**Kick-off: round robot vacuum cleaner**

Our retail customers want a round robot vacuum cleaner for pet owners in flats with hard floors and thin rugs. It will sell at the cheap end of the market, so cost weighs on every decision. We plan for 200,000 a year, built by hand on our own assembly lines.

**Size and mass**
- The rigid body is at most 310 mm across and 85 mm high, to pass under sofas.
- Ready to run, it weighs less than 2.3 kg.

**Cleaning**
- The blower gives 4,500 Pa.
- The bin holds 0.5 litre, or 0.15 kg of dirt.
- It must clean a strip wider than its own body, so that wall edges are reached.
- Hair must come out without tools.
- People are at home while it runs: at most 65 dB(A) at 1 m.

**Driving**
- It travels at 0.25 m/s or more.
- It crosses door strips and rug edges 5 mm high.
- It must not fall down stairs, and its wheels stop when it is lifted.

**Power**
- The supply is 14.4 V, as in our other cordless cleaners.
- It runs for 1 hour at full suction, within 36 W, and recharges overnight.

**Fits our existing accessories**
- The dock supplies 19 V, 0.6 A through two contacts, 71.4 mm apart and 44 mm in from the nose. Charging must work when the robot parks 7 mm off in any direction.
- The mop plate has two steel-faced studs of 10 mm, 152 mm apart.

**Safety and service**
- IEC 60335-1 and 60335-2-2 apply. With the bin out, a child's finger must not reach the fan.
- The owner can change the battery with a screwdriver.

We have a toolroom, a plastics hall and a circuit-board line. Outside suppliers offer pressing, die casting, turning, springs, extrusion, rubber, cut foam, plating, motors and battery packs.

## Design

**What the flat asks of it**

I budget 2.0 kg, so with 0.15 kg of dirt the floor carries 21 N. Empty, about 6 N stands on each drive wheel and the remaining 7.6 N on a front caster. The hardest regular case is the 5 mm strip. With a full bin, a 65 mm wheel must lift 6.8 N over a lever of √(32.5² − 27.5²) = 17 mm, which takes 0.12 N m. A knock at 0.3 m/s carries ½ × 2.15 × 0.3² = 0.1 J.

**No roller in the mouth**

A driven roller of 40 mm would fit within 310 mm, but pet hair winds round it, and it needs a geared motor of its own. I use a plain mouth 59 mm wide, with a soft lip behind it whose middle stands 0.6 mm off the floor.

So narrow a mouth needs dirt brought to it. Two side brushes turn 91 mm either side of the middle, with bristles reaching 76 mm. The mouth's near corner is about 71 mm from each axis, so the tips reach just into it. Together they sweep 2 × (91 + 76) = 334 mm. One brush would leave the other wall edge unswept.

**Everything in 68 mm**

The body is 280 mm across and 68 mm high, with 9 mm under the belly. From the nose come caster and charging pads, battery, mouth, bin and blower, with a wheel at each side of the bin. Air therefore runs straight rearward.

A bin drawn out at the rear would have to pass the blower, so mine lifts out through a lid in the top. It is 143 mm wide. Ahead of the filter it holds about 138 × 61 × 56 mm, plus some 0.1 litre over the mouth, less what handle and riser take: 0.55 litre.

**Wheels that follow the floor**

If the belly rests on a sill, fixed wheels hang in the air. Each gearbox is therefore a swing arm, 48 mm from pivot to axle. It drops 14.5°, or 12 mm, which is 3 mm more than the belly's clearance. It pivots on the motor's own axis, so the motor only twists and its leads hardly move.

A spring of 42 coils in 0.6 mm stainless wire pulls at 3.7 N in the riding position: 3.7 × 34 / 48 = 2.6 N at the tyre. Traction tries to unfold the arm. The weight holds it up to (6 − 2.6) × 48 / 32.5 = 5 N, or about 4.3 N once the arm's own weight is taken off. The rated 0.12 N m gives 3.7 N. A harder pull would lift the body on its arms.

**Gears for wheel and brush**

- **Wheel.** A 2 W motor at 5,600 rpm gives 3.4 mN m. Four spur stages of 62.5 : 1 make that 0.21 N m before losses, against the 0.12 needed, and 90 rpm, or 0.3 m/s. The motor bridge limits a jam to 0.5 N m. That puts 46 N on the last gear's teeth, which are module 0.7 and 5.6 mm wide, at about 45 MPa.
- **Materials.** Brass pinions on the motors drive acetal gears, except that the fast first one at each wheel is softer PA6 for quietness. A 5 mm steel shaft runs in sintered bronze bushes. The inner one carries about 10 N of weight, or 0.4 MPa, so ball bearings would be wasted.
- **Brush.** A 1 W motor and three stages of 12 : 40 give 37 : 1 and 150 rpm. The brush snaps on and pulls off by hand.

**The caster and the strip**

The caster's roller is 22 mm across. At a 5 mm strip it needs 7.6 × tan 57° = 11.7 N of push, and the wheels' rated torque gives 7.4 N. A 30 mm roller would climb better. With the same trail it would reach 24 mm from the swivel, and the battery bay begins at 25.8 mm, which leaves no room for the cup and two walls. Making room would lengthen the body, so I kept 22 mm and rely on the run-up. The push falls short only over the first 1.9 mm of the climb, until the slope is down to 44°. That takes 7.6 × 0.0019 = 0.014 J. A run-up carries ½ × 2 × 0.3² = 0.09 J, and the blow against the edge leaves at least 0.09 × cos² 57° = 0.027 J. The cup pulls out of the chassis for removing hair.

**Air from mouth to vents**

The blower is bought with its driver. Its 44 mm wheel runs at 36,000 rpm, so the tips move at 83 m/s; 4,500 Pa is 0.55 of ρu², a fair demand. Foam rings seal the bin to the mouth and to a port plate, whose 3.2 mm slots keep fingers out. Walls round the blower send its exhaust through 8 mm of foam to 13 rear slots. These have about 675 mm² of opening, more than the 570 mm² throat.

**Stairs and walls**

Three infrared cliff sensors look down at a radius of 126 mm, one ahead and one 75° to each side. Driving forward, the roller touches 87 mm ahead of centre. That leaves 39 mm, or 0.13 s, to stop.

For walls, a sprung bumper needs gaps, guides and switches. I fix the front band instead and put eight distance sensors and the dock receiver behind it. Knocks are read from motor currents and an inertial sensor.

**Moulds for 200,000**

At an assumed 40 s a shot, one cavity makes a year's chassis in 2,200 hours. Housings are ABS, save the brush gearboxes' PA6 cases; the body's main walls are 2.8 mm thick, and drafts are mostly 0.6 to 1°. Most open straight; slides are kept for vents, hinge holes, the bin's air port and the brush's barbs. The front band and cliff windows are infrared-passing PC. Tyres and lip are TPE; the brush arms are TPU, moulded over an acetal core. Gaskets are cut from foam. The charging pads are stamped brass, nickel plated.

**Pack, board and leads**

Four 18650 cells, 14.4 V and 3 Ah, lie across the body ahead of the mouth. One board covers them, with sockets along its edges. The blower's lead runs over the left wheel cover, between ribs. Battery, power switch and sensor leads have loops, so that they can be plugged in before the parts are closed.

**Building and servicing it**

Pads, windows and cliff boards go into the chassis first. Then come the finished arms under their covers, the springs, brush drives, port plate, blower and board. The shell arrives with lid, band and sensors fitted, is plugged in and takes six screws from below. Lip, battery, brushes, caster and bin follow. The owner reaches the battery through two screws.

**Check against the brief**

- **Width and height:** met in normal travel, 280 and 77 mm. When a hard pull lifts the body on its arms, its rear can rise above 85 mm. The controller therefore holds each wheel to 4 N, or 0.13 N m. The strip needs 0.12 of that, so the climb with a full bin is to be tested under this limit. The body lifts at about 4.3 N, a figure that rests on estimated weight and spring tension; if the body rises below 4 N with the bin empty, the spring must be weaker.
- **Mass:** not shown yet. The 2.0 kg is a budget against the 2.3 kg allowed; the parts' masses are to be added up and the first robot weighed.
- **Suction:** 4,500 Pa is the blower's rating; leakage to be tested.
- **Bin:** met, 0.55 litre against 0.5.
- **Cleaned strip:** met, 334 mm against a 280 mm body.
- **Hair without tools:** met for brushes and caster; missed behind the wheels, whose hubs are held by a screw. They need a catch that opens by hand and 12 mm of room to slide off inward, where the well leaves 3. That may widen the body by 18 mm, to 298 mm, still within 310 and the swept 334.
- **Noise:** to be tested.
- **Speed:** met, 0.3 m/s against 0.25.
- **5 mm strip:** missed from rest, where the caster manages about 3 mm; after a stop there, the controller must back off and run up again, which is still to be programmed. A run-up brings almost twice the energy needed; to be tested. The brushes' soft arms also clear the floor by only about 4.5 mm, and their crowns by 4.8, so the brushes must sit at least 0.6 mm higher.
- **Stairs:** to be tested; driving forward, it must stop within 0.13 s. Nothing looks down at the rear, so it may reverse only over floor it has just crossed.
- **Lifted:** met; a switch at each arm closes at full drop and tells the controller.
- **Supply:** met, 14.4 V.
- **Running time:** to be tested. Cells of 2.6 Ah would give 14.4 × 2.6 / 36 = 1.04 h on paper, which leaves no reserve for ageing or for the charge that cells lose at this current. The pack therefore has dearer 18650 cells of 3 Ah: 14.4 × 3 / 36 = 1.2 h. Keeping within 36 W isn't shown: at their ratings blower, wheel and brush motors draw 25 + 7.2 + 3.6 = 35.8 W, and board and sensors come on top. The draw on rugs is to be measured, and the brushes slowed if it is over.
- **Overnight charge:** met, 3 Ah / 0.53 A = 5.7 h plus the final taper.
- **Dock:** met; the pads allow 8 mm lengthways and 10 mm sideways, against 7.
- **Mop plate:** sockets of 10.5 mm, 152 mm apart, fit; the magnets' hold is to be tested.
- **Finger guard and standards:** the guard is met, with slots of 3.2 mm; certification to be tested.
- **Battery change:** met; two cross-recessed screws hold the door, and the pack plugs in.
- **Cost:** not costed; parts, moulds and assembly time have to be priced before tooling.
- **Knock sensing:** without bumper switches, soft contacts may go unnoticed; to be tested.

The model below still lacks the hand-released hubs and the higher brushes. I won't release it for tooling until they are settled, since the hubs alter the chassis.

design.py (build123d, millimetres) builds the pieces and their assembly, and ends with product, the parts list, where each made piece names the folder of its shop programs. Its other words: bodies: what moves as one, the first standing still; joins: how the copies of a body hold; joints: a tree, each at 0 in the pose drawn; stops: copies that meet at the end of a range; couples: gears, screws, belts and cables; followers: pushed along until they touch; springs: their two ends; cables: drawn only; order: each copy with the way it comes from, and how far; show: about six seconds of the product at work; bends: pressed aside as the other moves; limbs: a latch, tab or flap that bends as part of its piece; yearly: how many are made in a year; spec: the ratings, loads, sizes and flows of such a product; drives: what moves each axis; tools: tool points with their payload. Part 1 of 3:

FILE: design.py
"""Round direct-suction robot vacuum cleaner, lying on its lid: z = 0 is its top, the belly looks up, it drives toward -y, and +x is its right."""
import functools
import math

from build123d import *


# Body
BELLY, SEAM, RIM_Z = 68, 55, 60  # heights of belly, shell seam and bevel's foot
RIM_R, FLAT_R, FLAT_Y = 136.5, 118, -2.2  # the flat of the belly lies a little forward
WALL, THIN = 2.8, 1.6  # main walls, inner housings
FLOOR = BELLY - WALL
DRAFT, FINE = 1, 0.6
GAP = 0.25  # round doors and inlaid plates
SNAP_ROOM = 0.25  # past the barbs of pad plates, cliff windows and sensor holders
SIDES = (1, -1)
PILOT = {2.2: 1.75, 2.5: 2, 2.6: 2.1, 2.9: 2.3}  # cored holes for thread-forming screws
TOWERS = [(s * x, y) for x, y in ((60.3, -102), (125, 9.7), (68, 104)) for s in SIDES]
TOWER_D, TOWER_Z = 8, 20
MOP_SOCKETS, MOP_D, MOP_Z = [(s * 76, 85) for s in SIDES], 10.5, 61
CREASE_Y, CREASE_X = -73.2, (42, 60)  # a fine line from the door to each brush's dish
SKID_R, SKID_FROM, SKID_TO, SKID_FADE = 128, 10, 41, 12  # ribs on the front bevel, degrees from the nose; their ends run out
LABEL_X, LABEL_Y, LABEL_T, LABEL_CORNER = 38.7, (13, 75.6), 0.2, 4

# Battery bay
DOOR_X, DOOR_Y, DOOR_Z = 46, (-72.2, -29.4), 66.2
DOOR_SCREWS, DOOR_SEAT = [(39.5, -36.6), (39.5, -65)], 64
DOOR_TABS, TAB_W = (-65.3, -36.3), 5.4
BAY_X, BAY_Y, BAY_Z = (-43, 33), (-70.2, -31.4), 27
BAY_MID = sum(BAY_Y) / 2
PACK_L, PACK_W, PACK_X = 68, 37, -8.2  # four 18650 cells, two by two
PACK_END, PACK_RIBS = PACK_X + PACK_L / 2, (-39.5, -35)  # two ribs stop the pack
PACK_SOCKET, PACK_PAD = (29, -60), (28, 13)  # the board's battery socket stands through the bay's roof

# Inlet
INLET_X, INLET_Y, DUCT_Z = 29.5, (-28, -11.5), 52
THROAT_X, THROAT_Y, INLET_GASKET_W = 26, (-24.5, -13.5), 3.2
FLAP = (THROAT_X + 1, THROAT_Y[0] - 1, THROAT_Y[1] + 10.8)  # half width, free edge, fixed edge
FLAP_PEGS, FLAP_HOLE, FLAP_T = [(x, THROAT_Y[1] + 6.1) for x in (-19, 0, 19)], 3, 0.5
STRIP_Z, LIP_FOOT, LIP_Z, BLADE_Z, LIP_T = 66, 0.8, 74, 76.4, 1.3  # the lip's middle skims the floor, which is at 77
STRIP_SPIGOT = 4.6
STRIP_REAR, STRIP_FRONT, WING_X, WING_Y, WING_TIP = -1.8, -10.2, 52, -25.1, (62.3, -22.2, 2.9)
STRIP_SCREWS = [(0, -6.4), *((s * x, y) for x, y in ((29.3, -6.6), (53.6, -20.3)) for s in SIDES)]

# Caster and charging pads
CASTER_Y, WELL_D, WELL_Z = -96, 45, 47
CUP_R, CUP_Z, CUP_RIM, HOOD_Z = 21.6, 52.2, 66, 68.6
TRAIL, ROLLER_Z, ROLLER_D, ROLLER_END, ROLLER_L = 9, 66, 22, 16.5, 21
AXLE_D, AXLE_L, CASTER_ANGLE = 3, 32, 215
CLAW_Y, LEDGE_Y, AXLE_BACK = (10.9, 13.3), 14.5, TRAIL - 1.6  # the axle lies between the hood's shoulders and two claws
AXLE_STOP = TRAIL + 1.6  # two cheeks beside the claws take the push of a sill
RIM_NOTCH, RIM_NOTCH_X = (11.5, 5), TRAIL + 5.5  # half width and depth of the notch behind the roller, and where it begins
CLAW_TIP, CLAW_BACK, CLAW_Z = TRAIL + 0.6, TRAIL + 4.3, ROLLER_Z + 1.4  # each claw gives way by 0.8 at about 6 N
STEM_D, STEM_FOOT, STEM_TOP, STEM_BOSS, COLLAR = 4, 35.5, 55, 38, 0.8
PAD_X, PAD_L, PAD_W, PAD_T, PAD_Z, PAD_FLANGE = 35.7, 21, 18, 0.3, 68.4, 2.4
PLATE_X, PLATE_W, PLATE_Z = 50.5, 26, 66
PAD_LEAD_X = 40
PLATE_HOOK, PLATE_HOOK_X = (6, 8.5, 1.3, 0.8), 5  # width, length, thickness and barb of the two hooks under each plate

# Cliff sensors
CLIFF_R, CLIFF_ANGLES = 126, (-15, -90, -165)
LENS_L, LENS_W, LENS_Z, LENS_T = 26, 8, 61.2, 1.5
CLIFF_SEAT, CLIFF_EYE, CLIFF_BOARD_T, CLIFF_SOCKET = 52, 7.2, 1, 8
LENS_HOOK = (3.6, 6.8, 1.25, 0.55)  # width, length, thickness and barb of the hook at each end of a window

# Wheels and swing arms; an arm's X runs from its pivot to the axle, its Z outboard
WELL = [(76.6, -6.8), (115.5, -6.8), (115.5, 42.3), (101.2, 45.4), (101.2, 56.5), (99.5, 60.2), (76.6, 60.2)]
BOX_IN, BOX_OUT, BOX_FRONT, BOX_STEP, BOX_HUMP, BOX_REAR, BOX_CORNER = 76.2, 115.9, -36.5, 46, 101.7, 62, 6
PIVOT_Y, PIVOT_Z, ARM_X, ARM_L, DROP = -21, 44.5, 96.8, 48, 14.5
ARM_T, ARM_R, NOSE_R, NOSE_Y = 18, 16, 6, 8
ARM_EARS, EAR_R = [(49.5, s * 17.5) for s in SIDES], 2.8
ARM_BOSSES = [(14, s * 11.2) for s in SIDES]  # they hold the plate beside the motor
BARREL_D, BARREL_L, TRUNNION_D, ARM_PLAY = 28.2, 22.5, 5, 0.5  # the arm's journals and its end play
LEVER, LEVER_R, LEVER_ROOT, LEVER_T = (-4.3, -34.2), 3.2, (-1, -11, 6.5), 3  # reaches through the cover's roof and carries the spring
FINGER, FINGER_R = (-10, -12.5), 2  # presses the drop switch
MODULE, SHIFT, BACKLASH, GEAR_BORE, PIN_D, PIN_GRIP = 0.5, 0.3, 0.1, 2.2, 2, 0.02
PINION_TEETH, PINION_Z, PINION_L, ROTOR_D, ROTOR_FLAT = 12, 1.9, 3, 2, 0.8
IDLERS = [(32, 12, 2.1, 1.8, 4.3), (32, 12, 4.2, 2, 6.1), (34, 10, 6.5, 3.6, 9.6)]  # wheel teeth, pinion teeth, Z, wheel width, length
OUTPUT_TEETH, OUTPUT_Z, OUTPUT_W, GEAR_LAND = 31, 10.5, 5.6, (7.3, 10.2)
LAST_MODULE, LAST_SHIFTS = 0.7, (0.35, -0.15)  # the last stage's teeth are coarser: about 45 MPa at the root in a jam
SHAFT_D, JOURNAL_D, SHAFT_FLAT, SHAFT_END, FLAT_END, SHAFT_STEP, SHAFT_TIP = 5, 4, 2, -13, -4.9, 12.8, 16.8
SHAFT_THREAD, SHAFT_TAPPED, SHAFT_DRILLED, SHAFT_PLAY, KNURL = 2.5, 6, 8, 0.04, (7, 11)
TYRE_D, TYRE_BASE, HUB_R, TYRE_W, TYRE_MID = 65, 30.4, 27.5, 16.5, -9
LUGS, LUG_W, TYRE_GROOVE = 28, 3.3, 1.3
TYRE_KEYS, TYRE_STRETCH, TYRE_RING = 6, 0.6, 0.6  # the tyre is moulded under size and stretched over the hub's keys and ring
MOTOR_D, MOTOR_L, MOTOR_SCREW, MOTOR_BOSS = 24.4, 30.8, 8.5, 6.4  # 370 motor, tapped 2 x M3 at 17
MOTOR_SEAT, MOTOR_TAPPED = 2.2, 2.4  # screws of 4 enter the cans by 1.8, and stay clear of the armature
COVER_ROOF, COVER_T, HUMP = 16, 2.2, (26, 46.5, 36)  # the hump's y, z and radius
COVER_SCREWS, LEAD_RIBS, LEAD_X = [(69, -39.8), (121.6, -6), (107.8, 52)], (34, -26), 114.3
SPRING_X, SPRING_POST, PEG_D, PEG_BARB = 107.2, 22, 4, 0.55  # the spring lies open on the cover's roof, between two pegs
SPRING_D, SPRING_WIRE, SPRING_COILS = 6, 0.6, 42  # 0.17 N/mm, and about 1 N of initial tension
SPRING_FREE = SPRING_COILS * SPRING_WIRE + 2 * SPRING_D - SPRING_WIRE  # 36.6 over its hooks; it is 43.8 at full drop and 52.5 on the ride stop
# That is 1.6 to 2.7 N at the tyre, so the 6 N of weight hold the arm on its stop up to 4.3 N of traction; the rated torque gives 3.7.
DROP_SWITCH, SWITCH_PRESSED, SWITCH_BARB_Z = (86, -23.4, 21.85), 9, 27

# Side brushes
BRUSH_X, BRUSH_Y, BRUSH_ANGLES = 91, -62.5, (2.5, 51)
DISH_R, DISH_FLAT, DISH_Z, NEST_R, NEST_Z = 34.5, 24, 64, 14.6, 59.5
SPIDER_R, SPIDER_TOP, SPIDER_MID, SPIDER_FOOT = 13, 72.2, 68.8, 63
FINGER_W, SLEEVE_FROM, SLEEVE_TO, TUFT_FROM, TIP_R, DROOP = 5.2, 19, 25.5, 20.5, 76, 8.5  # the floor bends the tips up by 2
TUFT_W, TUFT_T, TUFT_SPREAD = 4, 1.8, 7.6
CORE_FOOT, CORE_Z, CORE_TOP, SQUARE, BARB_Z, BARB, PRONG = 60.7, 68.8, 70.6, 5, 66.6, 0.4, 1.25
CORE_KEY = (1, 1.5)  # width and inner end of two keys that enter the shaft's slit
SPIDER_LIP = (5.6, 1.2)  # inner radius and thickness of the lip that is moulded behind the core's plate
BRUSH_TEETH, BRUSH_GEAR_W, BRUSH_GEAR_L, BRUSH_OUTPUT_W, BRUSH_HUB = 40, 1.8, 6.3, 4.2, 4.6
BRUSH_PLANES = (45.7, 47.8, 49.9)
BRUSH_TRAIN = (150, 210, 270)  # directions from the brush back to the motor, gear by gear
CASE_Z, CASE_FLOOR, CASE_R, BRUSH_LID_T, JOURNAL, FELT = 45.2, 54.8, 11.3, 1.8, 7, (7.1, 14)
CASE_SCREWS = [(15.5, 7), (-7, -26.5), (-36, 10.5)]  # from the brush's axis
GEARBOX_SCREWS = [(-24.2, 16), (1.4, -16.2)]  # they close the gearbox on the bench
BRUSH_MOTOR_D, BRUSH_MOTOR_L = 32, 19.5  # 500 motor, tapped 2 x M2.5 at 17

# Shell, lid and front band
SHOULDER_R, SHELL_TOP_R = 7.5, 135.6
BAND_R, BAND_TOP_R, BAND_T, BAND_TOP, BAND_FOOT, BAND_END = 140, 137.6, 3.2, 9.2, 56.5, -0.6
FLANGE_R, BAND_SCREW_R, BAND_SCREWS = 123.2, 127.5, (-14.75, -76.5, -103.5, -165.25)
SENSOR_ANGLES, SENSOR_R = [-90 + a for a in (-85, -43, -19, -7.5, 0, 7.5, 19, 43, 85)], 125.4
SENSOR_TOE, SENSOR_BACK = 15.5, 1.3  # the two beside the dock receiver are turned inward: their beams cross 100 ahead of the nose
SENSOR_W, SENSOR_T, SENSOR_L, CARRIER_Z = 9, 7, 22, BAND_TOP + 4
LID_R, LID_X, LID_Z, LID_T, DECK = 112, 96, 0.2, 2.6, 3.2
HINGE_Y, HINGE_Z, HINGE_R, LID_OPEN = -61.6, 2.4, 2.2, 97
TAIL_X, TAIL_L = (74, 90), 12.5  # two tails ahead of the hinge stop the open lid
LID_MAGNET, BUTTON_Y, BUTTON_D, BUTTON_FLANGE = (0, 103), -82, 16, WALL + 0.5
BUZZER = (15.2, -46)
ROCKER, ROCKER_Z, ROCKER_PIVOT, ROCKER_TILT = (83, -47.5), 7.2, 0.75, 11  # the power switch, under the lid
VENTS, VENT_PITCH, VENT_W, VENT_Z = 13, 4.2, 2.2, (24, 48)

# Bin, filter and blower
BIN_X, BIN_Y, BIN_RIM, BIN_FOOT, BIN_WALL = 71.5, (0.8, 81), 6.1, 64.4, 2.2  # 550 ml ahead of the filter
SNOUT_X, SNOUT_Y, SNOUT_FOOT, RISER_Z = 44, -28.8, 49.8, 34
CATCH_Y, CATCH_X, CATCH_T, CATCH_ROOT, CATCH_BARB = (-27, -2.2), 48.8, 1.5, 32, 1.3  # each takes 4 N to press
FINGER_X, FINGER_Y, FINGER_Z = 70.6, (-24.6, -4.6), 22  # a well of 20 x 20 beside each catch
CLASP_X, CLASP_Y, CLASP_Z, CLASP_HOOK, CLASP_T = 8, -30.2, 19.5, 3, 1.5  # the bin lid's catch; it opens at 7 N
CLASP_STOP = CLASP_Y - CLASP_T - 1.9  # two ears of the bin keep it from being bent further
HANDLE_X, HANDLE_Y, HANDLE_L, HANDLE_W, HANDLE_T, HANDLE_UP = 62, 42, 32, 9, 3, 95  # a bail over the bin's middle, folded into the lid
BIN_LID_Z, BIN_SEAL_Z, BIN_SEAL_T, BIN_HINGE, BIN_LUG = 3.1, 4.7, 2, (BIN_Y[1] + 3, BIN_RIM), (55, 61, 66.3)
FILTER_Y, FILTER_X, FILTER_Z, FILTER_T, HEPA_INSET = 64.2, 68, (6.3, 61.9), 11.9, 1.62  # it leans like the bin's rear wall
FILTER_TAB, MESH_INSET = (10, 14, 18), 1.1  # half width, reach and height of the tab that pulls and keys the filter
PORT_Z, PORT_D, PORT_Y, PORT_X, COLLAR_Z, GROOVE_Z = 36, 30, 83.7, 46, 13, 27
PORT_SLOTS, PORT_SLOT, PORT_BAR = 7, 3.2, 1.2  # the grille keeps a child's finger off the impeller
WELL_SEAM = 44.5  # the walls of the bin's well and the blower's chamber meet here, the shell's from above and the chassis's from below
FOAM_T, RING_T, RING_SET, PORT_GASKET, PORT_SEAT = 3, 3, 2.2, (32, 38.4), 1  # foam pads; the air port's and filter's gaskets, free and squeezed
FAN_Y, FAN_R, FAN_T, FAN_EAR, FAN_SEAT = PORT_Y + 2 + RING_SET, 27.5, 18, (24, 23.5), 52.5
CHAMBER_X, CHAMBER_LEAD_Y = 57, 95  # the side walls of the blower's chamber, and the notch for its lead
MUFFLER_X, MUFFLER_Y, MUFFLER_Z = 29, (122, 130), (21, 52)

# Main board; its parts face the lid
BOARD_X, BOARD_Y, BOARD_Z, BOARD_T = 50, (-111, -33), 20, 1.6
BOARD_NOTCH = (14, 5)  # half width and depth; it clears the niche for the bin's clasp
BOARD_MID, MOUTH_Z = sum(BOARD_Y) / 2, BOARD_Z - BOARD_T - 2.8
BOARD_SCREWS = [(s * x, y) for x, y in ((30, -88), (28, -38)) for s in SIDES]
TACT_H, TACT_TRAVEL, TACT_D = 7, 0.25, 3.5
SOCKETS = {  # JST PH, XH for the power switch, mouths outward: x, y and number of pins
    "right wheel": (BOARD_X, -42.5, 6), "right drop": (BOARD_X, -56, 2), "right cliff": (BOARD_X, -66.5, 3), "power": (BOARD_X, -77, 2), "right brush": (BOARD_X, -86.5, 2),
    "left wheel": (-BOARD_X, -42.5, 6), "left drop": (-BOARD_X, -56, 2), "left cliff": (-BOARD_X, -66.5, 3), "blower": (-BOARD_X, -79, 4), "left brush": (-BOARD_X, -90.5, 2),
    "sensors": (-21.5, BOARD_Y[0], 12), "front cliff": (-1, BOARD_Y[0], 3), "dock": (10.5, BOARD_Y[0], 2)}

ADD, CUT, KEEP = Mode.ADD, Mode.SUBTRACT, Mode.INTERSECT
OUT = BELLY + 0.5  # cuts into the belly start here
ABOVE = (Align.CENTER, Align.CENTER, Align.MIN)


# Sketches

def polar(radius, angle, about=(0, 0)):
    return about[0] + radius * math.cos(math.radians(angle)), about[1] + radius * math.sin(math.radians(angle))


def rect(x0, x1, y0, y1, r=0.0, grow=0.0):
    with BuildSketch() as outline:
        with Locations(((x0 + x1) / 2, (y0 + y1) / 2)):
            size = abs(x1 - x0) + 2 * grow, abs(y1 - y0) + 2 * grow
            RectangleRounded(*size, r + grow) if r and r + grow > 0 else Rectangle(*size)
    return outline.sketch


def discs(d, *centres):
    with BuildSketch() as outline:
        with Locations(*(centres or [(0, 0)])):
            Circle(d / 2)
    return outline.sketch


def polygon(points, r=0.0, grow=0.0):
    turning = sum(a[0] * b[1] - b[0] * a[1] for a, b in zip(points, [*points[1:], points[0]]))
    with BuildSketch() as outline:
        Polygon(*(points if turning > 0 else points[::-1]), align=None)
        if grow:
            offset(amount=grow, kind=Kind.INTERSECTION)
        if r:
            fillet(outline.vertices(), r)
    return outline.sketch


def hull(*circles, grow=0.0):
    """A belt round circles (x, y, radius), which are given anticlockwise."""
    circles = [(x, y, r + grow) for x, y, r in circles]
    pairs = list(zip(circles, circles[1:] + circles[:1]))
    ways = [math.degrees(math.atan2(b[1] - a[1], b[0] - a[0]) - math.acos((a[2] - b[2]) / math.dist(a[:2], b[:2]))) for a, b in pairs]
    with BuildSketch() as outline:
        with BuildLine():
            for (a, b), way, then in zip(pairs, ways, ways[1:] + ways[:1]):
                Line(polar(a[2], way, a), polar(b[2], way, b))
                ThreePointArc(polar(b[2], way, b), polar(b[2], way + (then - way) % 360 / 2, b), polar(b[2], then, b))
        make_face()
    return outline.sketch


def arc_strip(inner, outer, start, end):
    with BuildSketch() as outline:
        with BuildLine():
            for r in (inner, outer):
                ThreePointArc(polar(r, start), polar(r, (start + end) / 2), polar(r, end))
            for angle in (start, end):
                Line(polar(inner, angle), polar(outer, angle))
        make_face()
    return outline.sketch


def both(points):
    """The right half of an outline, completed by its mirror image."""
    return [*points, *((-x, y) for x, y in reversed(points))]


def teeth(count, shift, module=MODULE):
    """Involute spur teeth of 20 degrees with round roots, the first on +X."""
    pitch, alpha = module * count / 2, math.radians(20)
    base, root, tip = pitch * math.cos(alpha), pitch - module * (1.25 - shift), pitch + module * (1 + shift)
    involute = lambda a: math.tan(a) - a
    thick = module * (math.pi / 2 + 2 * shift * math.tan(alpha)) - BACKLASH / 2
    half = lambda r: math.degrees(thick / (2 * pitch) + involute(alpha) - involute(math.acos(min(base / r, 1))))
    working = root + module / 4
    foot = max(base, working)
    flank = [(r, half(r)) for r in (foot, (foot + tip) / 2, tip)]
    edges = []
    for k in range(count):
        at, after = 360 * k / count, 360 * (k + 1) / count
        for s in SIDES:
            edges.append(Edge.make_three_point_arc(*(polar(r, at + s * a) for r, a in flank)))
            if foot > working:
                edges.append(Edge.make_line(polar(working, at + s * half(foot)), polar(foot, at + s * half(foot))))
        edges.append(Edge.make_line(polar(tip, at - half(tip)), polar(tip, at + half(tip))))
        edges.append(Edge.make_three_point_arc(polar(working, at + half(foot)), polar(root, (at + after) / 2), polar(working, after - half(foot))))
    return Face(Wire.combine(edges)[0])


# Features

def prism(outline, z0, z1, draft=0.0):
    """The outline extruded from z0 to z1; it narrows toward z1 by the draft."""
    solids = []
    for face in outline.faces():
        solid = Solid.extrude(face.moved(Pos(0, 0, z0)), (0, 0, z1 - z0))
        if draft:
            walls = [f for f in solid.faces() if abs(f.normal_at().Z) < 0.5]
            solid = solid.draft(walls, Plane((0, 0, z0), z_dir=(0, 0, z1 - z0)), draft)
        solids.append(solid)
    return solids


def pad(outline, z0, z1, draft=0.0):
    add(prism(outline, z0, z1, draft))


def pocket(outline, z0, z1, draft=0.0):
    add(prism(outline, z0, z1, draft), mode=CUT)


def pilots(d, centres, mouth, floor):
    """Cored holes for thread-forming screws."""
    return prism(discs(PILOT[d] + 0.1, *centres), mouth, floor, FINE)


def placed(solids, *places):
    return [solid.moved(place) for place in places for solid in solids]


def turned(points):
    """A profile of (radius, z) points, revolved about Z."""
    return [Solid.revolve((Plane.XZ * polygon(points)).face(), 360, Axis.Z)]


def sideways(profile, x0, x1):
    """A profile in y and z, extruded from x0 to x1."""
    return placed(prism(profile, x0, x1), Plane.YZ.location)


def lengthways(profile, y0, y1):
    """A profile in x and z, extruded from y0 to y1."""
    return placed(prism(profile, -y0, -y1), Plane.XZ.location)


def pin_seat(mouth, floor):
    """A hole that takes a gear's pin as the box is closed, with a lead-in."""
    r = PIN_D / 2 + 0.03
    wide = r + (floor - mouth) * math.tan(math.radians(FINE))
    return turned([(0, mouth), (wide + 0.35, mouth), (wide, mouth + 0.4), (r, floor), (0, floor)])


def hook_window(width, length, thick, barb, top=0.0):
    """The steel that forms a hook's barb."""
    return prism(rect(-width / 2 - 0.1, width / 2 + 0.1, -0.1, barb + 0.6), -length, top, -FINE)


def hook(width, length, thick, barb):
    """A snap hook that hangs from z = 0; its barb points to +Y."""
    with BuildPart() as leg:
        pad(rect(-width / 2, width / 2, -thick, 0), 0, -length - 2.2, FINE)
        add(sideways(polygon([(-0.4, -length), (barb, -length), (barb, -length - 0.4), (-0.4, -length - 2.2)]), 0.2 - width / 2, width / 2 - 0.2))
        add(hook_window(width, length, thick, barb), mode=CUT)
    return leg.part.solids()


def mirrored(part, plane):
    with BuildPart() as other:
        add(part)
        mirror(about=plane, mode=Mode.REPLACE)
    return other.part


def and_left(solids):
    return [*solids, *(solid.mirror(Plane.YZ) for solid in solids)]


# Chassis

CLIFFS = [Rot(0, 0, angle + 90) * Pos(0, -CLIFF_R) for angle in CLIFF_ANGLES]
PADS = [Pos(s * PAD_X, CASTER_Y) * Rot(0, 0, 90 - 90 * s) for s in SIDES]
PLATE_HOOKS = [Pos(PLATE_HOOK_X, s * PLATE_W / 2, PLATE_Z) * Rot(0, 0, 90 - 90 * s) for s in SIDES]
LENS_HOOKS = [Pos(s * LENS_L / 2, 0) * Rot(0, 0, -90 * s) for s in SIDES]
BRUSHES = [Pos(s * BRUSH_X, BRUSH_Y) for s in SIDES]
STEM_BORE = [(0, STEM_BOSS), (STEM_D / 2 + 0.5, STEM_BOSS), (STEM_D / 2 + 0.1, STEM_BOSS + 0.5), (STEM_D / 2 + 0.1, WELL_Z - 0.8), (STEM_D / 2 + 0.5, WELL_Z), (0, WELL_Z)]  # both cones close the stem's ring


@functools.cache
def pan(inset, top=SEAM):
    """The belly's dish, inset from its outer face."""
    rings = [(top, RIM_R - inset, 0), (RIM_Z - 0.8 - 0.5 * inset, RIM_R - 0.1 - inset, 0), (RIM_Z + 0.3 - 0.85 * inset, RIM_R - 0.8 - 0.65 * inset, 0), (BELLY - inset, FLAT_R - 0.2 * inset, FLAT_Y)]
    with BuildPart() as dish:
        for z, radius, y in rings:
            with BuildSketch(Plane.XY.offset(z)):
                with Locations((0, y)):
                    Circle(radius)
        loft(ruled=True)
    return dish.part


def brush_dish(t):
    with BuildPart() as dish:
        with BuildSketch(Plane.XZ):
            with BuildLine():
                rim, foot = (DISH_R + 0.6 * t, BELLY - 0.8 * t), (DISH_FLAT, DISH_Z - t)
                Polyline(rim, (rim[0] + 0.6 + t, OUT), (0, OUT), (0, NEST_Z - t), (NEST_R - 0.1 + t, NEST_Z - t), (NEST_R + t, DISH_Z - t), foot)
                TangentArc(foot, rim, tangent=(1, 0))
            make_face()
        revolve(axis=Axis.Z)
    return dish.part.solids()


def strip_outline(front=0.0, grow=0.0):
    """The inlet strip with its wings; front widens it by the lip."""
    x, y, r = WING_TIP
    corners = [(INLET_X, STRIP_REAR), (x + 0.45 * r, y + 0.89 * r), (x + r, y), (x + 0.7 * r, WING_Y + 0.8), (x, WING_Y), (WING_X - 1.8 * front, WING_Y), (INLET_X - 0.3 * front, STRIP_FRONT - front)]
    return polygon(both(corners), grow=grow)


def pad_plate_outline(grow=0.0):
    """About the pad's middle; its inner end follows the caster well."""
    return rect(-PAD_X + 12, PLATE_X - PAD_X, -PLATE_W / 2, PLATE_W / 2, 0, grow) - discs(WELL_D + 0.4 - 8 * min(grow, GAP), (-PAD_X, 0))


def belly_recesses(t):
    """All that is sunk into the belly, grown by t."""
    return [
        *placed(brush_dish(t), *BRUSHES),
        *prism(rect(-DOOR_X, DOOR_X, *DOOR_Y, 4, GAP + t), OUT, DOOR_Z - t),
        *prism(rect(*BAY_X, *BAY_Y, 2, t), OUT, BAY_Z - t, FINE),
        *prism(rect(BAY_X[1] - 3, DOOR_X - 1.2, BAY_Y[0] + 0.2, BAY_Y[1] - 0.2, 2, t), OUT, DOOR_SEAT - t, DRAFT),
        *prism(rect(-INLET_X, INLET_X, *INLET_Y, 2.5, t), OUT, DUCT_Z + WALL - t, DRAFT),
        *prism(strip_outline(LIP_T, GAP + t), OUT, STRIP_Z - LIP_FOOT - t, DRAFT),
        *prism(discs(WELL_D + 2 * t, (0, CASTER_Y)), OUT, WELL_Z - t, DRAFT),
        *prism(rect(-PLATE_X, PLATE_X, CASTER_Y - PLATE_W / 2, CASTER_Y + PLATE_W / 2, 0, GAP + t), OUT, PLATE_Z - t),
        *prism(discs(TOWER_D + 1.5 * t, *TOWERS), OUT, TOWER_Z + WALL - t, 0.9),
        *prism(discs(MOP_D + 1.5 * t, *MOP_SOCKETS), OUT, MOP_Z - 0.6 * t, DRAFT),
        *prism(discs(4 + 1.5 * t, *BOARD_SCREWS[:2]), OUT, BOARD_Z + 10 - t, FINE)]


def wheel_box(grow=0.0, rear=True):
    front = [(BOX_IN, BOX_FRONT), (BOX_OUT - BOX_CORNER, BOX_FRONT), (BOX_OUT, BOX_FRONT + BOX_CORNER), (BOX_OUT, BOX_STEP)]
    return polygon(front + ([(BOX_HUMP, BOX_STEP), (BOX_HUMP, BOX_REAR), (BOX_IN, BOX_REAR)] if rear else [(BOX_IN, BOX_STEP)]), grow=grow)


def pivot_bores():
    """The arm's two journals, half in the chassis and half in the cover."""
    return sideways(discs(BARREL_D, (PIVOT_Y, PIVOT_Z)), BOX_IN - 2.4, BOX_IN + 1) + sideways(discs(TRUNNION_D + 0.25, (PIVOT_Y, PIVOT_Z)), BOX_OUT - 1, BOX_OUT + 2.4)


def door_slots():
    return [s for y in DOOR_TABS for s in prism(rect(-DOOR_X - GAP, BAY_X[0] + 1, y - TAB_W / 2, y + TAB_W / 2, 0, 0), DOOR_Z + 0.1, DOOR_Z - 6, DRAFT)]


def cliff_tunnels():
    """For the light, and for the window's hooks, which catch in a notch of each end wall."""
    width, length, *_ = LENS_HOOK
    top, half = CLIFF_SEAT - CLIFF_BOARD_T - 0.1, width / 2 + 0.3
    tunnels = [s for side in SIDES for s in prism(rect(side * (CLIFF_EYE - 4.9), side * (CLIFF_EYE + 4.9), -3.4, 3.4, 0.8), CLIFF_SEAT - 0.1, LENS_Z + 0.1, DRAFT)]
    return tunnels + placed(prism(rect(-half, half, -2, 0.1), LENS_Z + 0.1, top, -FINE) + prism(rect(-half - 0.3, half + 0.3, -1, 2.5), LENS_Z - length + SNAP_ROOM, top, -FINE), *LENS_HOOKS)


def plate_catches():
    """A slot and a rib for each hook of the pad plates"""
    width, length, thick, barb = PLATE_HOOK
    places = [at * hook_at for at in PADS for hook_at in PLATE_HOOKS]
    return (placed(prism(rect(-width / 2 - 0.3, width / 2 + 0.3, -thick - barb, GAP), 0.1, -WALL - 0.1), *places),
            placed(prism(rect(-width / 2, width / 2, GAP + 0.07, GAP + 1.5), SNAP_ROOM - length, 0.2 - WALL, -FINE), *places))


def skid():
    with BuildPart() as rib:
        pad(arc_strip(SKID_R - 0.9, SKID_R + 0.9, SKID_FROM - 90, SKID_TO - 90), BELLY - 5.5, BELLY - 2.7, 3)
        for angle, s in ((SKID_FROM, 1), (SKID_TO, -1)):
            add(placed(lengthways(polygon([(-s, BELLY - 4.4), (s * SKID_FADE, BELLY - 2.7), (-s, BELLY - 2.7)]), -SKID_R - 3, 3 - SKID_R), Rot(0, 0, angle)), mode=CUT)
    return rib.part.solids()


def well_outline(grow=0.0, side=CATCH_X + CATCH_BARB + 0.5):
    """The bin's well, with a niche for the clasp"""
    x, front, step, rear = BIN_X + 0.6, SNOUT_Y - 0.6, BIN_Y[0] - 0.6, BIN_Y[1] + 0.6
    return polygon(both([(CLASP_X + 2.6, CLASP_STOP - 1.8), (CLASP_X + 2.6, front), (side, front), (side, step), (x, step), (x, rear - 2.3), (x - 2.3, rear)]), grow=grow)


def well_wall():
    """The chassis's share of it, on the right; the battery bay, the wheel box and the port plate close the rest."""
    step, rear = BIN_Y[0] - 1, BOX_REAR + 0.3
    parts = rect(BAY_X[1], BIN_X, SNOUT_Y - 3, step) + rect(PORT_X + 1.4, BOX_IN, rear, PORT_Y + 1)
    return ((well_outline(1.6) - well_outline(0.4)) & parts) + rect(BIN_X - 1, BOX_IN - 0.8, step - 1.2, step) + rect(BIN_X + 1, BOX_IN - 0.8, rear, rear + 1.2)


def behind_blower(x):
    """The y of the shell's inner face."""
    return math.sqrt((RIM_R - WALL - 0.5) ** 2 - x ** 2)


CASE_BOSSES = [(s * (BRUSH_X + x), BRUSH_Y + y) for s in SIDES for x, y in CASE_SCREWS]
COVER_BOSSES = [(s * x, y) for s in SIDES for x, y in COVER_SCREWS]
FAN_BOSSES = [(s * FAN_EAR[0], FAN_Y + FAN_EAR[1]) for s in SIDES]


def cover_ties():
    """From each of the cover's screws to the nearest wall."""
    return zip(COVER_SCREWS, ((BOX_IN - 0.8, BOX_FRONT - 0.8), (BOX_OUT + 0.8, COVER_SCREWS[1][1]), (COVER_SCREWS[2][0], BOX_STEP + 0.8)))


def side_fittings():
    """What stands in the right half of the pan."""
    groove = [(-3, -1.5), (2, -1.5), (2, 3.6), (-3, 3.6), (-3, 2.5), (0.7, 2.5), (0.7, -0.5), (-3, -0.5)]
    with BuildPart() as right:
        pad(wheel_box(THIN), PIVOT_Z, BELLY, -FINE)
        pocket(wheel_box(), PIVOT_Z, BELLY, FINE)
        add(pivot_bores(), mode=CUT)
        add([*prism(discs(5.6, *COVER_SCREWS), PIVOT_Z, BELLY, -FINE),
             *(s for at, to in cover_ties() for s in prism(hull((*at, 0.55), (*to, 0.55)), PIVOT_Z + 1, BELLY, -FINE)),
             *prism(polygon([(PORT_X + x, PORT_Y + y) for x, y in groove]), GROOVE_Z, BELLY, -FINE),  # takes the port plate
             *prism(well_wall(), WELL_SEAM, BELLY, -FINE),
             *prism(rect(CHAMBER_X - 0.6, CHAMBER_X + 0.6, PORT_Y - 1, behind_blower(CHAMBER_X + 0.6)), WELL_SEAM, BELLY, -FINE),  # closes the blower's chamber
             *prism(rect(MUFFLER_X + 0.2, MUFFLER_X + 1.4, MUFFLER_Y[0], behind_blower(MUFFLER_X + 1.4)), MUFFLER_Z[1] + 0.2, BELLY, -FINE),  # and the muffler's pocket
             *(s for x in (CHAMBER_X, MUFFLER_X + 0.8) for s in prism(rect(x - 0.9, x + 0.9, behind_blower(x) - 2, behind_blower(x) + 1.4), SEAM - 2, BELLY, -FINE)),
             *(s for x in (20, 55) for s in prism(rect(x, x + 1.4, 40, 74), BIN_FOOT, BELLY)),  # the bin's rear stands on these, its front on the inlet gasket
             *prism(rect(57, 58.4, -1, BIN_Y[0] + 0.8), BIN_FOOT - 7, BELLY, -FINE)])  # holds the bin against the port's gasket
        add(sideways(polygon([(0, BIN_FOOT - 7.1), (2, BIN_FOOT - 7.1), (2, BIN_FOOT - 3.5)]), 56, 60), mode=CUT)
    return right.part.solids()


def make_chassis():
    lens = lambda grow: rect(-LENS_L / 2, LENS_L / 2, -LENS_W / 2, LENS_W / 2, 1, grow)
    slots, catches = plate_catches()
    with BuildPart() as chassis:
        pad(discs(2 * RIM_R + 40), SEAM, BELLY + 2)
        add(pan(WALL, SEAM - 1), mode=CUT)
        add([*belly_recesses(WALL), *and_left(side_fittings()), *catches,
             *prism(rect(BAY_X[0] - 3.6, BAY_X[1] + 3.6, SNOUT_Y - 2.2, SNOUT_Y - 1), BAY_Z - WALL + 0.2, BELLY, -FINE),  # squares the bay's corners to the bin's well
             *prism(rect(-MUFFLER_X - 1, MUFFLER_X + 1, MUFFLER_Y[0], MUFFLER_Y[0] + 1.4), MUFFLER_Z[1], BELLY, -FINE),  # carries the muffler
             *prism(discs(5.6, *CASE_BOSSES), CASE_Z + BRUSH_LID_T, BELLY, -FINE),  # screw bosses
             *prism(discs(5.6, *FAN_BOSSES), FAN_SEAT, BELLY, -FINE),
             *prism(discs(5.2, *BOARD_SCREWS[:2]), BOARD_Z, BOARD_Z + 9, -FINE),
             *prism(discs(5.2, *BOARD_SCREWS[2:]), BOARD_Z, BAY_Z - 1, -FINE),
             *prism(discs(3, (0, BAY_Y[0] + 1)), BOARD_Z, BAY_Z - 1, -FINE),  # backs the board under the button
             *prism(discs(5.6, *DOOR_SCREWS), DOOR_SEAT - 9, DOOR_SEAT - 1, -DRAFT),
             *prism(discs(5.2, *STRIP_SCREWS), STRIP_Z - 7.8, STRIP_Z - 1.5, -DRAFT),
             *prism(discs(8, (0, CASTER_Y)), STEM_BOSS, WELL_Z - 1, -DRAFT),
             *placed(prism(lens(1.4), CLIFF_SEAT, BELLY, -DRAFT), *CLIFFS),  # the cliff sensors' housings
             *prism(discs(11, *MOP_SOCKETS), MOP_Z - 4, MOP_Z - 0.5, -DRAFT)])
        add(pan(0, 0), mode=KEEP)
        add([*prism(discs(2 * RIM_R - 2.4) - discs(2 * (RIM_R - WALL) + 0.2), SEAM - 2, SEAM),  # tongue for the shell
             *placed(prism(lens(1.4), CLIFF_SEAT, LENS_Z + 0.4, -DRAFT), *CLIFFS),
             *(s - pan(1) for s in placed(prism(lens(0.8), LENS_Z + 2.2, LENS_Z + 0.2, -45), *CLIFFS[::2])),  # a ramped rim round the side windows; the front one lies flush, so that a sill slides over it
             *placed(prism(lens(1.4) - rect(-LENS_L / 2, LENS_L / 2, -LENS_W / 2, LENS_W / 2, 0, 0.2), CLIFF_SEAT, CLIFF_SEAT - CLIFF_BOARD_T), *CLIFFS),  # locates each cliff board
             *and_left(skid())])
        add([*belly_recesses(0), *and_left(prism(polygon(WELL), OUT, 58)), *door_slots(), *slots,
             *prism(rect(-CHAMBER_X - 2, 2 - CHAMBER_X, CHAMBER_LEAD_Y - 1.5, CHAMBER_LEAD_Y + 1.5), WELL_SEAM - 0.1, WELL_SEAM + 3.1, DRAFT),
             *and_left(sideways(polygon([(CREASE_Y - 0.7, OUT), (CREASE_Y, BELLY - 0.2), (CREASE_Y + 0.7, OUT)]), *CREASE_X)),
             *placed(prism(lens(0.1), LENS_Z, OUT, -DRAFT) + cliff_tunnels() + pilots(2.2, [], CLIFF_SEAT, LENS_Z - 1.3), *CLIFFS),
             *prism(rect(-THROAT_X, THROAT_X, *THROAT_Y, 2), DUCT_Z - 1, DUCT_Z + 3),
             *prism(rect(PACK_SOCKET[0] - 3.4, PACK_SOCKET[0] + 3.4, PACK_SOCKET[1] - 5.6, PACK_SOCKET[1] + 5.6, 0.4), BAY_Z - 3, BAY_Z + 1),
             *prism(discs(3.2, *TOWERS), TOWER_Z - 1, TOWER_Z + 3),
             *placed(turned(STEM_BORE), Pos(0, CASTER_Y)),
             *prism(discs(10.4, (BRUSH_X, BRUSH_Y), (-BRUSH_X, BRUSH_Y)), NEST_Z - 3, NEST_Z + 1),
             *prism(discs(5, (PAD_LEAD_X, CASTER_Y), (-PAD_LEAD_X, CASTER_Y)), PLATE_Z - 3, PLATE_Z + 1),
             *prism(discs(8.1, *MOP_SOCKETS), MOP_Z - 4, MOP_Z - 1.3),
             *pilots(2.6, DOOR_SCREWS, DOOR_SEAT + 1, DOOR_SEAT - 7.6),
             *pilots(2.5, STRIP_SCREWS, STRIP_Z, STRIP_Z - 6.8),
             *pilots(2.6, COVER_BOSSES, PIVOT_Z, DISH_Z - 0.4),
             *(s for k, floor in enumerate((DISH_Z - 2, DISH_Z - 1.6, FLOOR)) for s in pilots(2.6, CASE_BOSSES[k::3], CASE_Z + BRUSH_LID_T, floor)),
             *pilots(2.6, FAN_BOSSES, FAN_SEAT, FLOOR),
             *prism(discs(1.8, (0, 3.3 - CLIFF_R)), LENS_Z + 0.1, CLIFF_SEAT + 1.2, FINE),  # cores the joint of cliff housing and caster well
             *pilots(2.2, BOARD_SCREWS[:2], BOARD_Z, BOARD_Z + 8),
             *pilots(2.2, BOARD_SCREWS[2:], BOARD_Z, BAY_Z - 1.1)], mode=CUT)
        add(placed(turned([(NEST_R + 0.5, DISH_Z - 0.5), (NEST_R + 1.6, DISH_Z - 0.5), (NEST_R + 1.4, DISH_Z + 0.6), (NEST_R + 0.6, DISH_Z + 0.6)]), *BRUSHES))  # bead round each brush
        for y in PACK_RIBS:
            pad(rect(PACK_END + 0.3, BAY_X[1] + 1, y - 0.9, y + 0.9), BAY_Z - 0.5, DOOR_SEAT - 4, FINE)
    return chassis.part


def make_battery_door():
    with BuildPart() as door:
        pad(rect(-DOOR_X, DOOR_X, *DOOR_Y, 4), DOOR_Z, BELLY)
        chamfer(door.edges().group_by(Axis.Z)[-1], 0.3)
        pad(discs(9, *DOOR_SCREWS), DOOR_Z, DOOR_SEAT, 3)
        for y in (BAY_Y[0] + 1.4, BAY_Y[1] - 1.4):  # ribs against the pad's push
            pad(rect(BAY_X[0] + 4, BAY_X[1] - 3, y - 0.65, y + 0.65), DOOR_Z, DOOR_Z - 5, DRAFT)
        for y in DOOR_TABS:  # hooks under the chassis floor
            x, under = -DOOR_X, DOOR_Z - WALL - 0.1
            add(lengthways(polygon([(x + 0.2, DOOR_Z), (x + 0.2, under), (x - 2.6, under), (x - 2.6, under - 1), (x - 1.8, under - 1.6), (x + 1.5, under - 1.6), (x + 1.7, DOOR_Z)]), y - TAB_W / 2 + 0.4, y + TAB_W / 2 - 0.4))
        pocket(discs(6.2, *DOOR_SCREWS), BELLY, DOOR_SEAT + 1.5, DRAFT)
        pocket(discs(2.9, *DOOR_SCREWS), BELLY, DOOR_SEAT)
    return door.part


def make_inlet_strip():
    with BuildPart() as strip:
        pad(strip_outline(), STRIP_Z, BELLY)
        pad(discs(STRIP_SPIGOT, *STRIP_SCREWS), STRIP_Z, STRIP_Z - LIP_FOOT)  # the screws clamp these, not the soft lip
        with Locations(*((x, y, BELLY) for x, y in STRIP_SCREWS)):
            CounterSinkHole(1.35, 2.6, counter_sink_angle=90)
    return strip.part


def make_inlet_lip():
    edge = [(INLET_X, STRIP_FRONT), (WING_X, WING_Y), (WING_X - 1.8 * LIP_T, WING_Y), (INLET_X - 0.3 * LIP_T, STRIP_FRONT - LIP_T)]
    with BuildPart() as lip:
        pad(strip_outline(LIP_T), STRIP_Z - LIP_FOOT, STRIP_Z)  # foot, clamped under the strip
        pad(polygon(both(edge)), STRIP_Z, BLADE_Z, 1.5)
        add(and_left(prism(rect(INLET_X - 0.8, WING_X + 1, WING_Y - 1, STRIP_REAR), LIP_Z, BLADE_Z + 1, -3)), mode=CUT)  # the brushes pass over the wings
        pocket(discs(STRIP_SPIGOT + 0.2, *STRIP_SCREWS), STRIP_Z - 1, STRIP_Z + 1)
    return lip.part


def make_pad_plate():
    with BuildPart() as plate:
        pad(pad_plate_outline(), PLATE_Z, BELLY)
        add(placed(hook(*PLATE_HOOK), *PLATE_HOOKS))
        add(placed(hook_window(*PLATE_HOOK, BELLY - PLATE_Z), *PLATE_HOOKS), mode=CUT)
        pocket(rect(-PAD_L / 2, PAD_L / 2, -PAD_W / 2, PAD_W / 2, 0.7, 0.3), PLATE_Z, BELLY)
        pocket(rect(-PAD_L / 2, PAD_L / 2, -PAD_W / 2 - PAD_FLANGE, PAD_W / 2 + PAD_FLANGE, 0, 0.15), PLATE_Z, PLATE_Z + PAD_T + 0.02)  # takes the pad's flanges
    return plate.part


def make_charging_pad():
    high, half = PAD_Z - PLATE_Z, PAD_W / 2
    with BuildPart() as hat:
        with BuildSketch(Plane.YZ) as section:
            right = [(half - PAD_T, high - PAD_T), (half - PAD_T, 0), (half + PAD_FLANGE, 0), (half + PAD_FLANGE, PAD_T), (half, PAD_T), (half, high)]
            add(polygon(both(right)))
            for corners, radius in (((right[0], right[4]), PAD_T), ((right[1], right[5]), 2 * PAD_T)):
                fillet([v for v in section.vertices() if any(math.dist((abs(v.X), v.Y), c) < 0.01 for c in corners)], radius)
        extrude(amount=PAD_L / 2, both=True)
    return hat.part


def make_cliff_window():
    with BuildPart() as lens:
        pad(rect(-LENS_L / 2, LENS_L / 2, -LENS_W / 2, LENS_W / 2, 1), 0, LENS_T)
        add(placed(hook(*LENS_HOOK), *LENS_HOOKS))
        for side in SIDES:  # two panes in a frame
            pocket(rect(side * 0.7, side * (LENS_L / 2 - 1), 1 - LENS_W / 2, LENS_W / 2 - 1, 0.6), LENS_T, LENS_T - 0.4)
    return lens.part


def make_cliff_board():
    with BuildPart() as board:
        pad(rect(-LENS_L / 2, LENS_L / 2, -LENS_W / 2, LENS_W / 2), 0, CLIFF_BOARD_T)
        pocket(discs(2.4), 0, CLIFF_BOARD_T)
    return board.part


def make_label():
    with BuildPart() as label:
        with BuildSketch() as outline:
            Rectangle(2 * LABEL_X, LABEL_Y[1] - LABEL_Y[0])
            corners = outline.vertices()
            chamfer([v for v in corners if v.X < 0 and v.Y < 0], LABEL_CORNER)
            fillet([v for v in outline.vertices() if v.X > 0 or v.Y > 0], 2)
        extrude(amount=LABEL_T)
    return label.part


# Caster; the roller trails along the cup's +X

def roller_pocket(t=0.0):
    """The room for the roller and its axle, grown by t."""
    with BuildSketch() as outline:
        with BuildLine():
            ends = [polar(CUP_R - 1.2 + t, side * 53) for side in SIDES]
            ThreePointArc(ends[0], (CUP_R - 1.2 + t, 0), ends[1])
            backs = [(TRAIL - 8.6 - 0.8 * t, side * (11.5 + 0.6 * t)) for side in SIDES]
            ThreePointArc(backs[0], (TRAIL - 12 - t, 0), backs[1])
            for side, back, end in zip(SIDES, backs, ends):
                ThreePointArc(back, (TRAIL - 3.6 - 0.4 * t, side * (15.5 + 0.92 * t)), end)
        make_face()
    return outline.sketch


def behind_hood(t):
    """The slope that falls from the roller's hood to the cup's back, t below its face, as the solid under it."""
    return lengthways(polygon([(-CUP_R - 1, CUP_Z - 1), (CUP_R, CUP_Z - 1), (CUP_R, CUP_RIM - 1 - t), (TRAIL - 8, CUP_RIM - 1 - t), (-CUP_R - 1, 57 - t)]), -CUP_R - 1, CUP_R + 1)


def claw_windows(top):
    return [s for side in SIDES for s in prism(rect(TRAIL - 0.6, TRAIL + 1.78, side * (CLAW_Y[0] - 0.1), side * (CLAW_Y[1] + 0.3)), CUP_Z, top, FINE)]


def roller_well(t=0.0):
    """The deep part of the roller's pocket, grown by t; the axle's ends lie on the ledges beside it."""
    return roller_pocket(t) & (rect(-CUP_R, CUP_R, -CLAW_Y[0] - t, CLAW_Y[0] + t) + rect(AXLE_BACK - t, CUP_R + 3, -LEDGE_Y - t, LEDGE_Y + t))

def rim_notch(reach=CUP_R + 1):
    """The roller's back runs clear of the cup's rim here."""
    half, depth = RIM_NOTCH
    return sideways(polygon(both([(half, CUP_RIM - depth), (half + 1.5, CUP_RIM + 0.5)])), RIM_NOTCH_X, reach)


def cup_hollow():
    """The cup is cored from behind"""
    with BuildPart() as hollow:
        pad(discs(2 * CUP_R - 3), CUP_Z, CUP_RIM, DRAFT)
        add(behind_hood(2), mode=KEEP)
        for side in SIDES:  # under the hood's shoulders
            pad(polygon([(x, side * y) for x, y in ((1.6, CLAW_Y[0] + 1), (AXLE_BACK - 1, CLAW_Y[0] + 1), (AXLE_BACK - 1, 15.6), (4.6, 15.2))]), CUP_Z, HOOD_Z - THIN, FINE)
        pocket(roller_well(1.3), CUP_Z, HOOD_Z, -DRAFT)
        pocket(discs(8.6) + rect(TRAIL + 0.5, CUP_R, -CUP_R, CUP_R), CUP_Z, HOOD_Z, -DRAFT)
    return hollow.part


def make_caster_cup():
    hollow = cup_hollow()
    with BuildPart() as claws:  # they spring over the axle
        for side in SIDES:
            pad(rect(CLAW_TIP - 0.15, CLAW_BACK, side * (CLAW_Y[0] + 0.1), side * CLAW_Y[1]), CUP_Z + 1, CLAW_Z + 2, FINE)
        add(lengthways(polygon([(CLAW_TIP - 0.3, CLAW_Z + 0.1), (CLAW_TIP + 1.3, CLAW_Z + 2), (CLAW_TIP - 0.3, CLAW_Z + 2)]), -CUP_R, CUP_R), mode=CUT)
    with BuildPart() as cup:
        pad(discs(2 * CUP_R), CUP_RIM, CUP_Z, FINE)
        with BuildPart(mode=CUT):
            pad(discs(2 * CUP_R - 2.4), CUP_RIM, CUP_Z, DRAFT)
            add(behind_hood(0), mode=CUT)
        with BuildPart():
            pad(roller_pocket(1.4), CUP_RIM - 6, HOOD_Z, DRAFT)
            pocket(rect(TRAIL + 5.5, CUP_R + 1, -CUP_R, CUP_R), CUP_RIM, HOOD_Z)
            add(prism(discs(2 * CUP_R - 0.6), CUP_Z, HOOD_Z), mode=KEEP)
        pocket(roller_well(), HOOD_Z, CUP_Z + THIN, FINE)
        pocket(roller_pocket() & rect(AXLE_BACK, AXLE_STOP, -CUP_R, CUP_R), HOOD_Z, ROLLER_Z - AXLE_D / 2, FINE)
        add(rim_notch(), mode=CUT)
        add(hollow, mode=CUT)
        add(claws.part)
        add(claw_windows(CLAW_Z), mode=CUT)
        pad(discs(7.4), CUP_Z + 0.5, WELL_Z + COLLAR, DRAFT)
        pad(discs(6.4), CUP_Z + 0.5, STEM_TOP + 1.1, 3)
        pocket(discs(STEM_D - 0.06), WELL_Z, STEM_TOP)
        pocket(discs(STEM_D + 0.14), WELL_Z + COLLAR, STEM_TOP - 2.9, FINE)
    return cup.part


def make_caster_roller():
    half = ROLLER_L / 2
    with BuildPart() as roller:
        with BuildSketch(Plane.XZ):
            with BuildLine():
                ThreePointArc((ROLLER_END / 2, -half), (ROLLER_D / 2, 0), (ROLLER_END / 2, half))
                Line((AXLE_D / 2 + 0.1, 0), (AXLE_D / 2 + 0.2, half))
                Line((AXLE_D / 2 + 0.1, 0), (AXLE_D / 2 + 0.2, -half))
                for s in SIDES:  # cored from both ends
                    Polyline((ROLLER_END / 2, s * half), (6.3, s * half), (6, s * 1.2), (3.7, s * 1.2), (3.4, s * half), (AXLE_D / 2 + 0.2, s * half))
            make_face()
        revolve(axis=Axis.Z)
    return roller.part


STEM_PROFILE = [(0, STEM_FOOT), (STEM_D / 2 - 0.3, STEM_FOOT), (STEM_D / 2, STEM_FOOT + 0.3), (STEM_D / 2, WELL_Z), (3.4, WELL_Z), (3.4, WELL_Z + COLLAR), (STEM_D / 2, WELL_Z + COLLAR),
                (STEM_D / 2, STEM_TOP - 0.5), (STEM_D / 2 - 0.3, STEM_TOP - 0.2), (0, STEM_TOP - 0.2)]
STEM_GROOVE, GROOVE_D, RING_D, RING_WIRE = (STEM_BOSS - 0.45, STEM_BOSS + 0.15), 3.2, 4.5, 0.45  # for the grip ring, half of whose wire lies in the groove


def make_caster_stem():
    with BuildPart() as stem:
        add(turned(STEM_PROFILE))
        pocket(discs(STEM_D + 1) - discs(GROOVE_D), *STEM_GROOVE)
    return stem.part


# Wheel drive

WHEEL_TRAIN = [PINION_TEETH, *(n for wheel, pinion, *_ in IDLERS for n in (wheel, pinion)), OUTPUT_TEETH]
GEAR_X = [*(MODULE * sum(WHEEL_TRAIN[:2 * k]) / 2 for k in range(4)), ARM_L]  # motor, three idlers, axle


def arm_outline(grow=0.0):
    return hull((0, NOSE_Y, NOSE_R), (0, -NOSE_Y, NOSE_R), (ARM_L, 0, ARM_R), grow=grow)


PEG_BARB_Z, PEG_END = SPRING_X - ARM_X + 1, SPRING_X - ARM_X + 2.2


def peg_window():
    """The steel that forms the barb of the spring's peg."""
    x, y = LEVER
    return prism(rect(x - PEG_D / 2 - 2.2, x - PEG_D / 2 + 0.1, y - 1.1, y + 1.1), PEG_BARB_Z, -0.5, -FINE)


def make_right_arm_plate():
    screws = [(0, s * MOTOR_SCREW) for s in SIDES]
    with BuildPart() as plate:
        pad(arm_outline() + discs(BARREL_D) + discs(2 * EAR_R, *ARM_EARS), 0, THIN)
        pad(hull((*LEVER, LEVER_R), LEVER_ROOT) - arm_outline(0.3), 0, LEVER_T)  # spring lever
        pad(hull((*LEVER, LEVER_R), LEVER_ROOT), 0, THIN)
        pad(discs(PEG_D, LEVER), PEG_END, LEVER_T, -FINE)
        pad(rect(LEVER[0] - PEG_D / 2 - PEG_BARB, LEVER[0], LEVER[1] - 0.9, LEVER[1] + 0.9), PEG_BARB_Z, PEG_END)  # keeps the hook on
        add(peg_window(), mode=CUT)
        pad(discs(BARREL_D), 0, -BARREL_L, FINE)
        finger = hull((*FINGER, FINGER_R), (0.8 * FINGER[0], 0.8 * FINGER[1], FINGER_R))
        pad(finger, THIN, BOX_IN - ARM_X + ARM_PLAY, FINE)  # also the arm's inner thrust face
        pocket(discs(MOTOR_D + 0.3), 0, -BARREL_L, -FINE)
        pad(discs(12.4, (ARM_L, 0)), 0, -4.4, DRAFT)  # seat of the inner bush
        pad(discs(23, (ARM_L, 0)) - discs(20.4, (ARM_L, 0)), 0, -3)  # dust collar
        pad((arm_outline(-THIN - 0.1) - arm_outline(-THIN - 1.1)) & rect(34, 70, -20, 20) - discs(2 * EAR_R + 0.6, *ARM_EARS), THIN, THIN + 1)  # spigot
        for x, (_, _, z, *_) in zip(GEAR_X[1:], IDLERS):
            pad(discs(4.4, (x, 0)), z - 0.2, THIN, -FINE)
        pad(discs(6.2, *screws), THIN, MOTOR_SEAT)
        pocket(discs(PIN_D - PIN_GRIP, *((x, 0) for x in GEAR_X[1:4])), 0, ARM_T)
        pocket(discs(8.94, (ARM_L, 0)), -3.4, THIN)  # bush 5 x 9 x 5
        pocket(discs(9.3, (ARM_L, 0)), THIN, -0.6, 3)
        pocket(discs(6.2, (ARM_L, 0)) + discs(MOTOR_BOSS + 0.1) + discs(3.3, *screws) + discs(2.5, *ARM_EARS, *ARM_BOSSES), -5, MOTOR_SEAT)
    return plate.part


def make_left_arm_plate():
    return mirrored(make_right_arm_plate(), Plane.XZ)


def make_arm_shell():
    roof = ARM_T - THIN
    with BuildPart() as shell:
        pad(arm_outline(), THIN, ARM_T, FINE)
        fillet(shell.edges().group_by(Axis.Z)[-1], 2.5)
        with BuildPart(mode=CUT) as room:
            pad(arm_outline(-THIN), THIN, roof, FINE)
            fillet(room.edges().group_by(Axis.Z)[-1], 0.9)
        pad(discs(2 * EAR_R, *ARM_EARS), THIN, ARM_T - 0.4, FINE)
        pad(discs(5.4, *ARM_BOSSES), THIN, roof + 0.3, -FINE)
        pad(discs(6.6), ARM_T, ARM_T + 0.9)  # outer thrust face
        pad(discs(TRUNNION_D), ARM_T, ARM_T + 3.6)
        chamfer(shell.edges().group_by(Axis.Z)[-1], 0.3)
        pocket(discs(2.2), roof, ARM_T + 2.2, DRAFT)
        for x, (_, _, z, _, length) in zip(GEAR_X[1:], IDLERS):
            pad(discs(4.4, (x, 0)), z + length + 0.2, roof + 0.2, -FINE)
            add(placed(pin_seat(z + length + 0.2, ARM_T), Pos(x, 0)), mode=CUT)
        pad(discs(11, (ARM_L, 0)), SHAFT_STEP + 0.2, roof + 0.2, -DRAFT)
        pocket(discs(7.94, (ARM_L, 0)), THIN, ARM_T - 1)  # bush 4 x 8 x 4
        pocket(discs(8.3, (ARM_L, 0)), SHAFT_STEP, ARM_T - 3.8, 3)
        add(pilots(2.2, ARM_EARS + ARM_BOSSES, THIN, roof - 0.8), mode=CUT)
    return shell.part


def make_pinion():
    with BuildPart() as pinion:
        pad(teeth(PINION_TEETH, SHIFT), 0, PINION_L)
        pocket(discs(ROTOR_D) - rect(ROTOR_FLAT + 0.02, ROTOR_D, -ROTOR_D, ROTOR_D), 0, PINION_L)
    return pinion.part


def compound_gear(wheel, pinion, width, length, shift=SHIFT, module=MODULE):
    """Shift and module are the pinion's."""
    with BuildPart() as gear:
        pad(teeth(wheel, -SHIFT), 0, width)
        pad(teeth(pinion, shift, module), width, length)
        if width > 2:
            pocket(discs(MODULE * wheel - 4.6) - discs(5.2), 0, width - 1.6)
        pocket(discs(GEAR_BORE), 0, length)
    return gear.part


def make_first_gear():
    return compound_gear(*IDLERS[0][:2], *IDLERS[0][3:])


def make_second_gear():
    return compound_gear(*IDLERS[1][:2], *IDLERS[1][3:])


def make_third_gear():
    return compound_gear(*IDLERS[2][:2], *IDLERS[2][3:], LAST_SHIFTS[0], LAST_MODULE)


def make_axle_gear():
    with BuildPart() as gear:
        pad(teeth(OUTPUT_TEETH, LAST_SHIFTS[1], LAST_MODULE), OUTPUT_Z, OUTPUT_Z + OUTPUT_W)
        pad(discs(9), OUTPUT_Z, THIN + 0.2, FINE)
        pocket(discs(15), SHAFT_STEP, ARM_T, -DRAFT)
        pocket(discs(SHAFT_D - 0.12), 0, ARM_T)  # pressed on the shaft's knurl
        for land, end in zip(GEAR_LAND, (0, ARM_T)):
            pocket(discs(SHAFT_D + 0.02), land, end, -FINE)
    return gear.part


def make_wheel_shaft():
    r, small = (SHAFT_D - SHAFT_PLAY) / 2, (JOURNAL_D - SHAFT_PLAY) / 2
    with BuildPart() as shaft:
        add(turned([(0, SHAFT_END), (r - 0.3, SHAFT_END), (r, SHAFT_END + 0.3), (r, SHAFT_STEP - 0.3), (r - 0.3, SHAFT_STEP), (small, SHAFT_STEP), (small, SHAFT_TIP - 0.3), (small - 0.3, SHAFT_TIP), (0, SHAFT_TIP)]))
        pocket(discs(2 * SHAFT_D) - rect(-SHAFT_FLAT, SHAFT_FLAT, -SHAFT_FLAT, SHAFT_FLAT), SHAFT_END, FLAT_END)  # the square that drives the hub
        pocket(discs(SHAFT_THREAD), SHAFT_END, SHAFT_END + SHAFT_TAPPED)
        pocket(discs(SHAFT_THREAD - 0.45), SHAFT_END, SHAFT_END + SHAFT_DRILLED)
    return shaft.part


TYRE_Z = (TYRE_MID - TYRE_W / 2, TYRE_MID + TYRE_W / 2)


def tyre_seat(radius=HUB_R):
    """The hub's rim with its keys."""
    with BuildSketch() as outline:
        Circle(radius)
        with PolarLocations(radius, TYRE_KEYS):
            Rectangle(1.6, 3)
    return outline.sketch


def tyre_ring(radius=HUB_R):
    """Round the middle of the rim; it keeps the tyre from walking off."""
    return turned([(radius - 0.5, TYRE_MID - 2.2), (radius + TYRE_RING, TYRE_MID), (radius - 0.5, TYRE_MID + 2.2)])
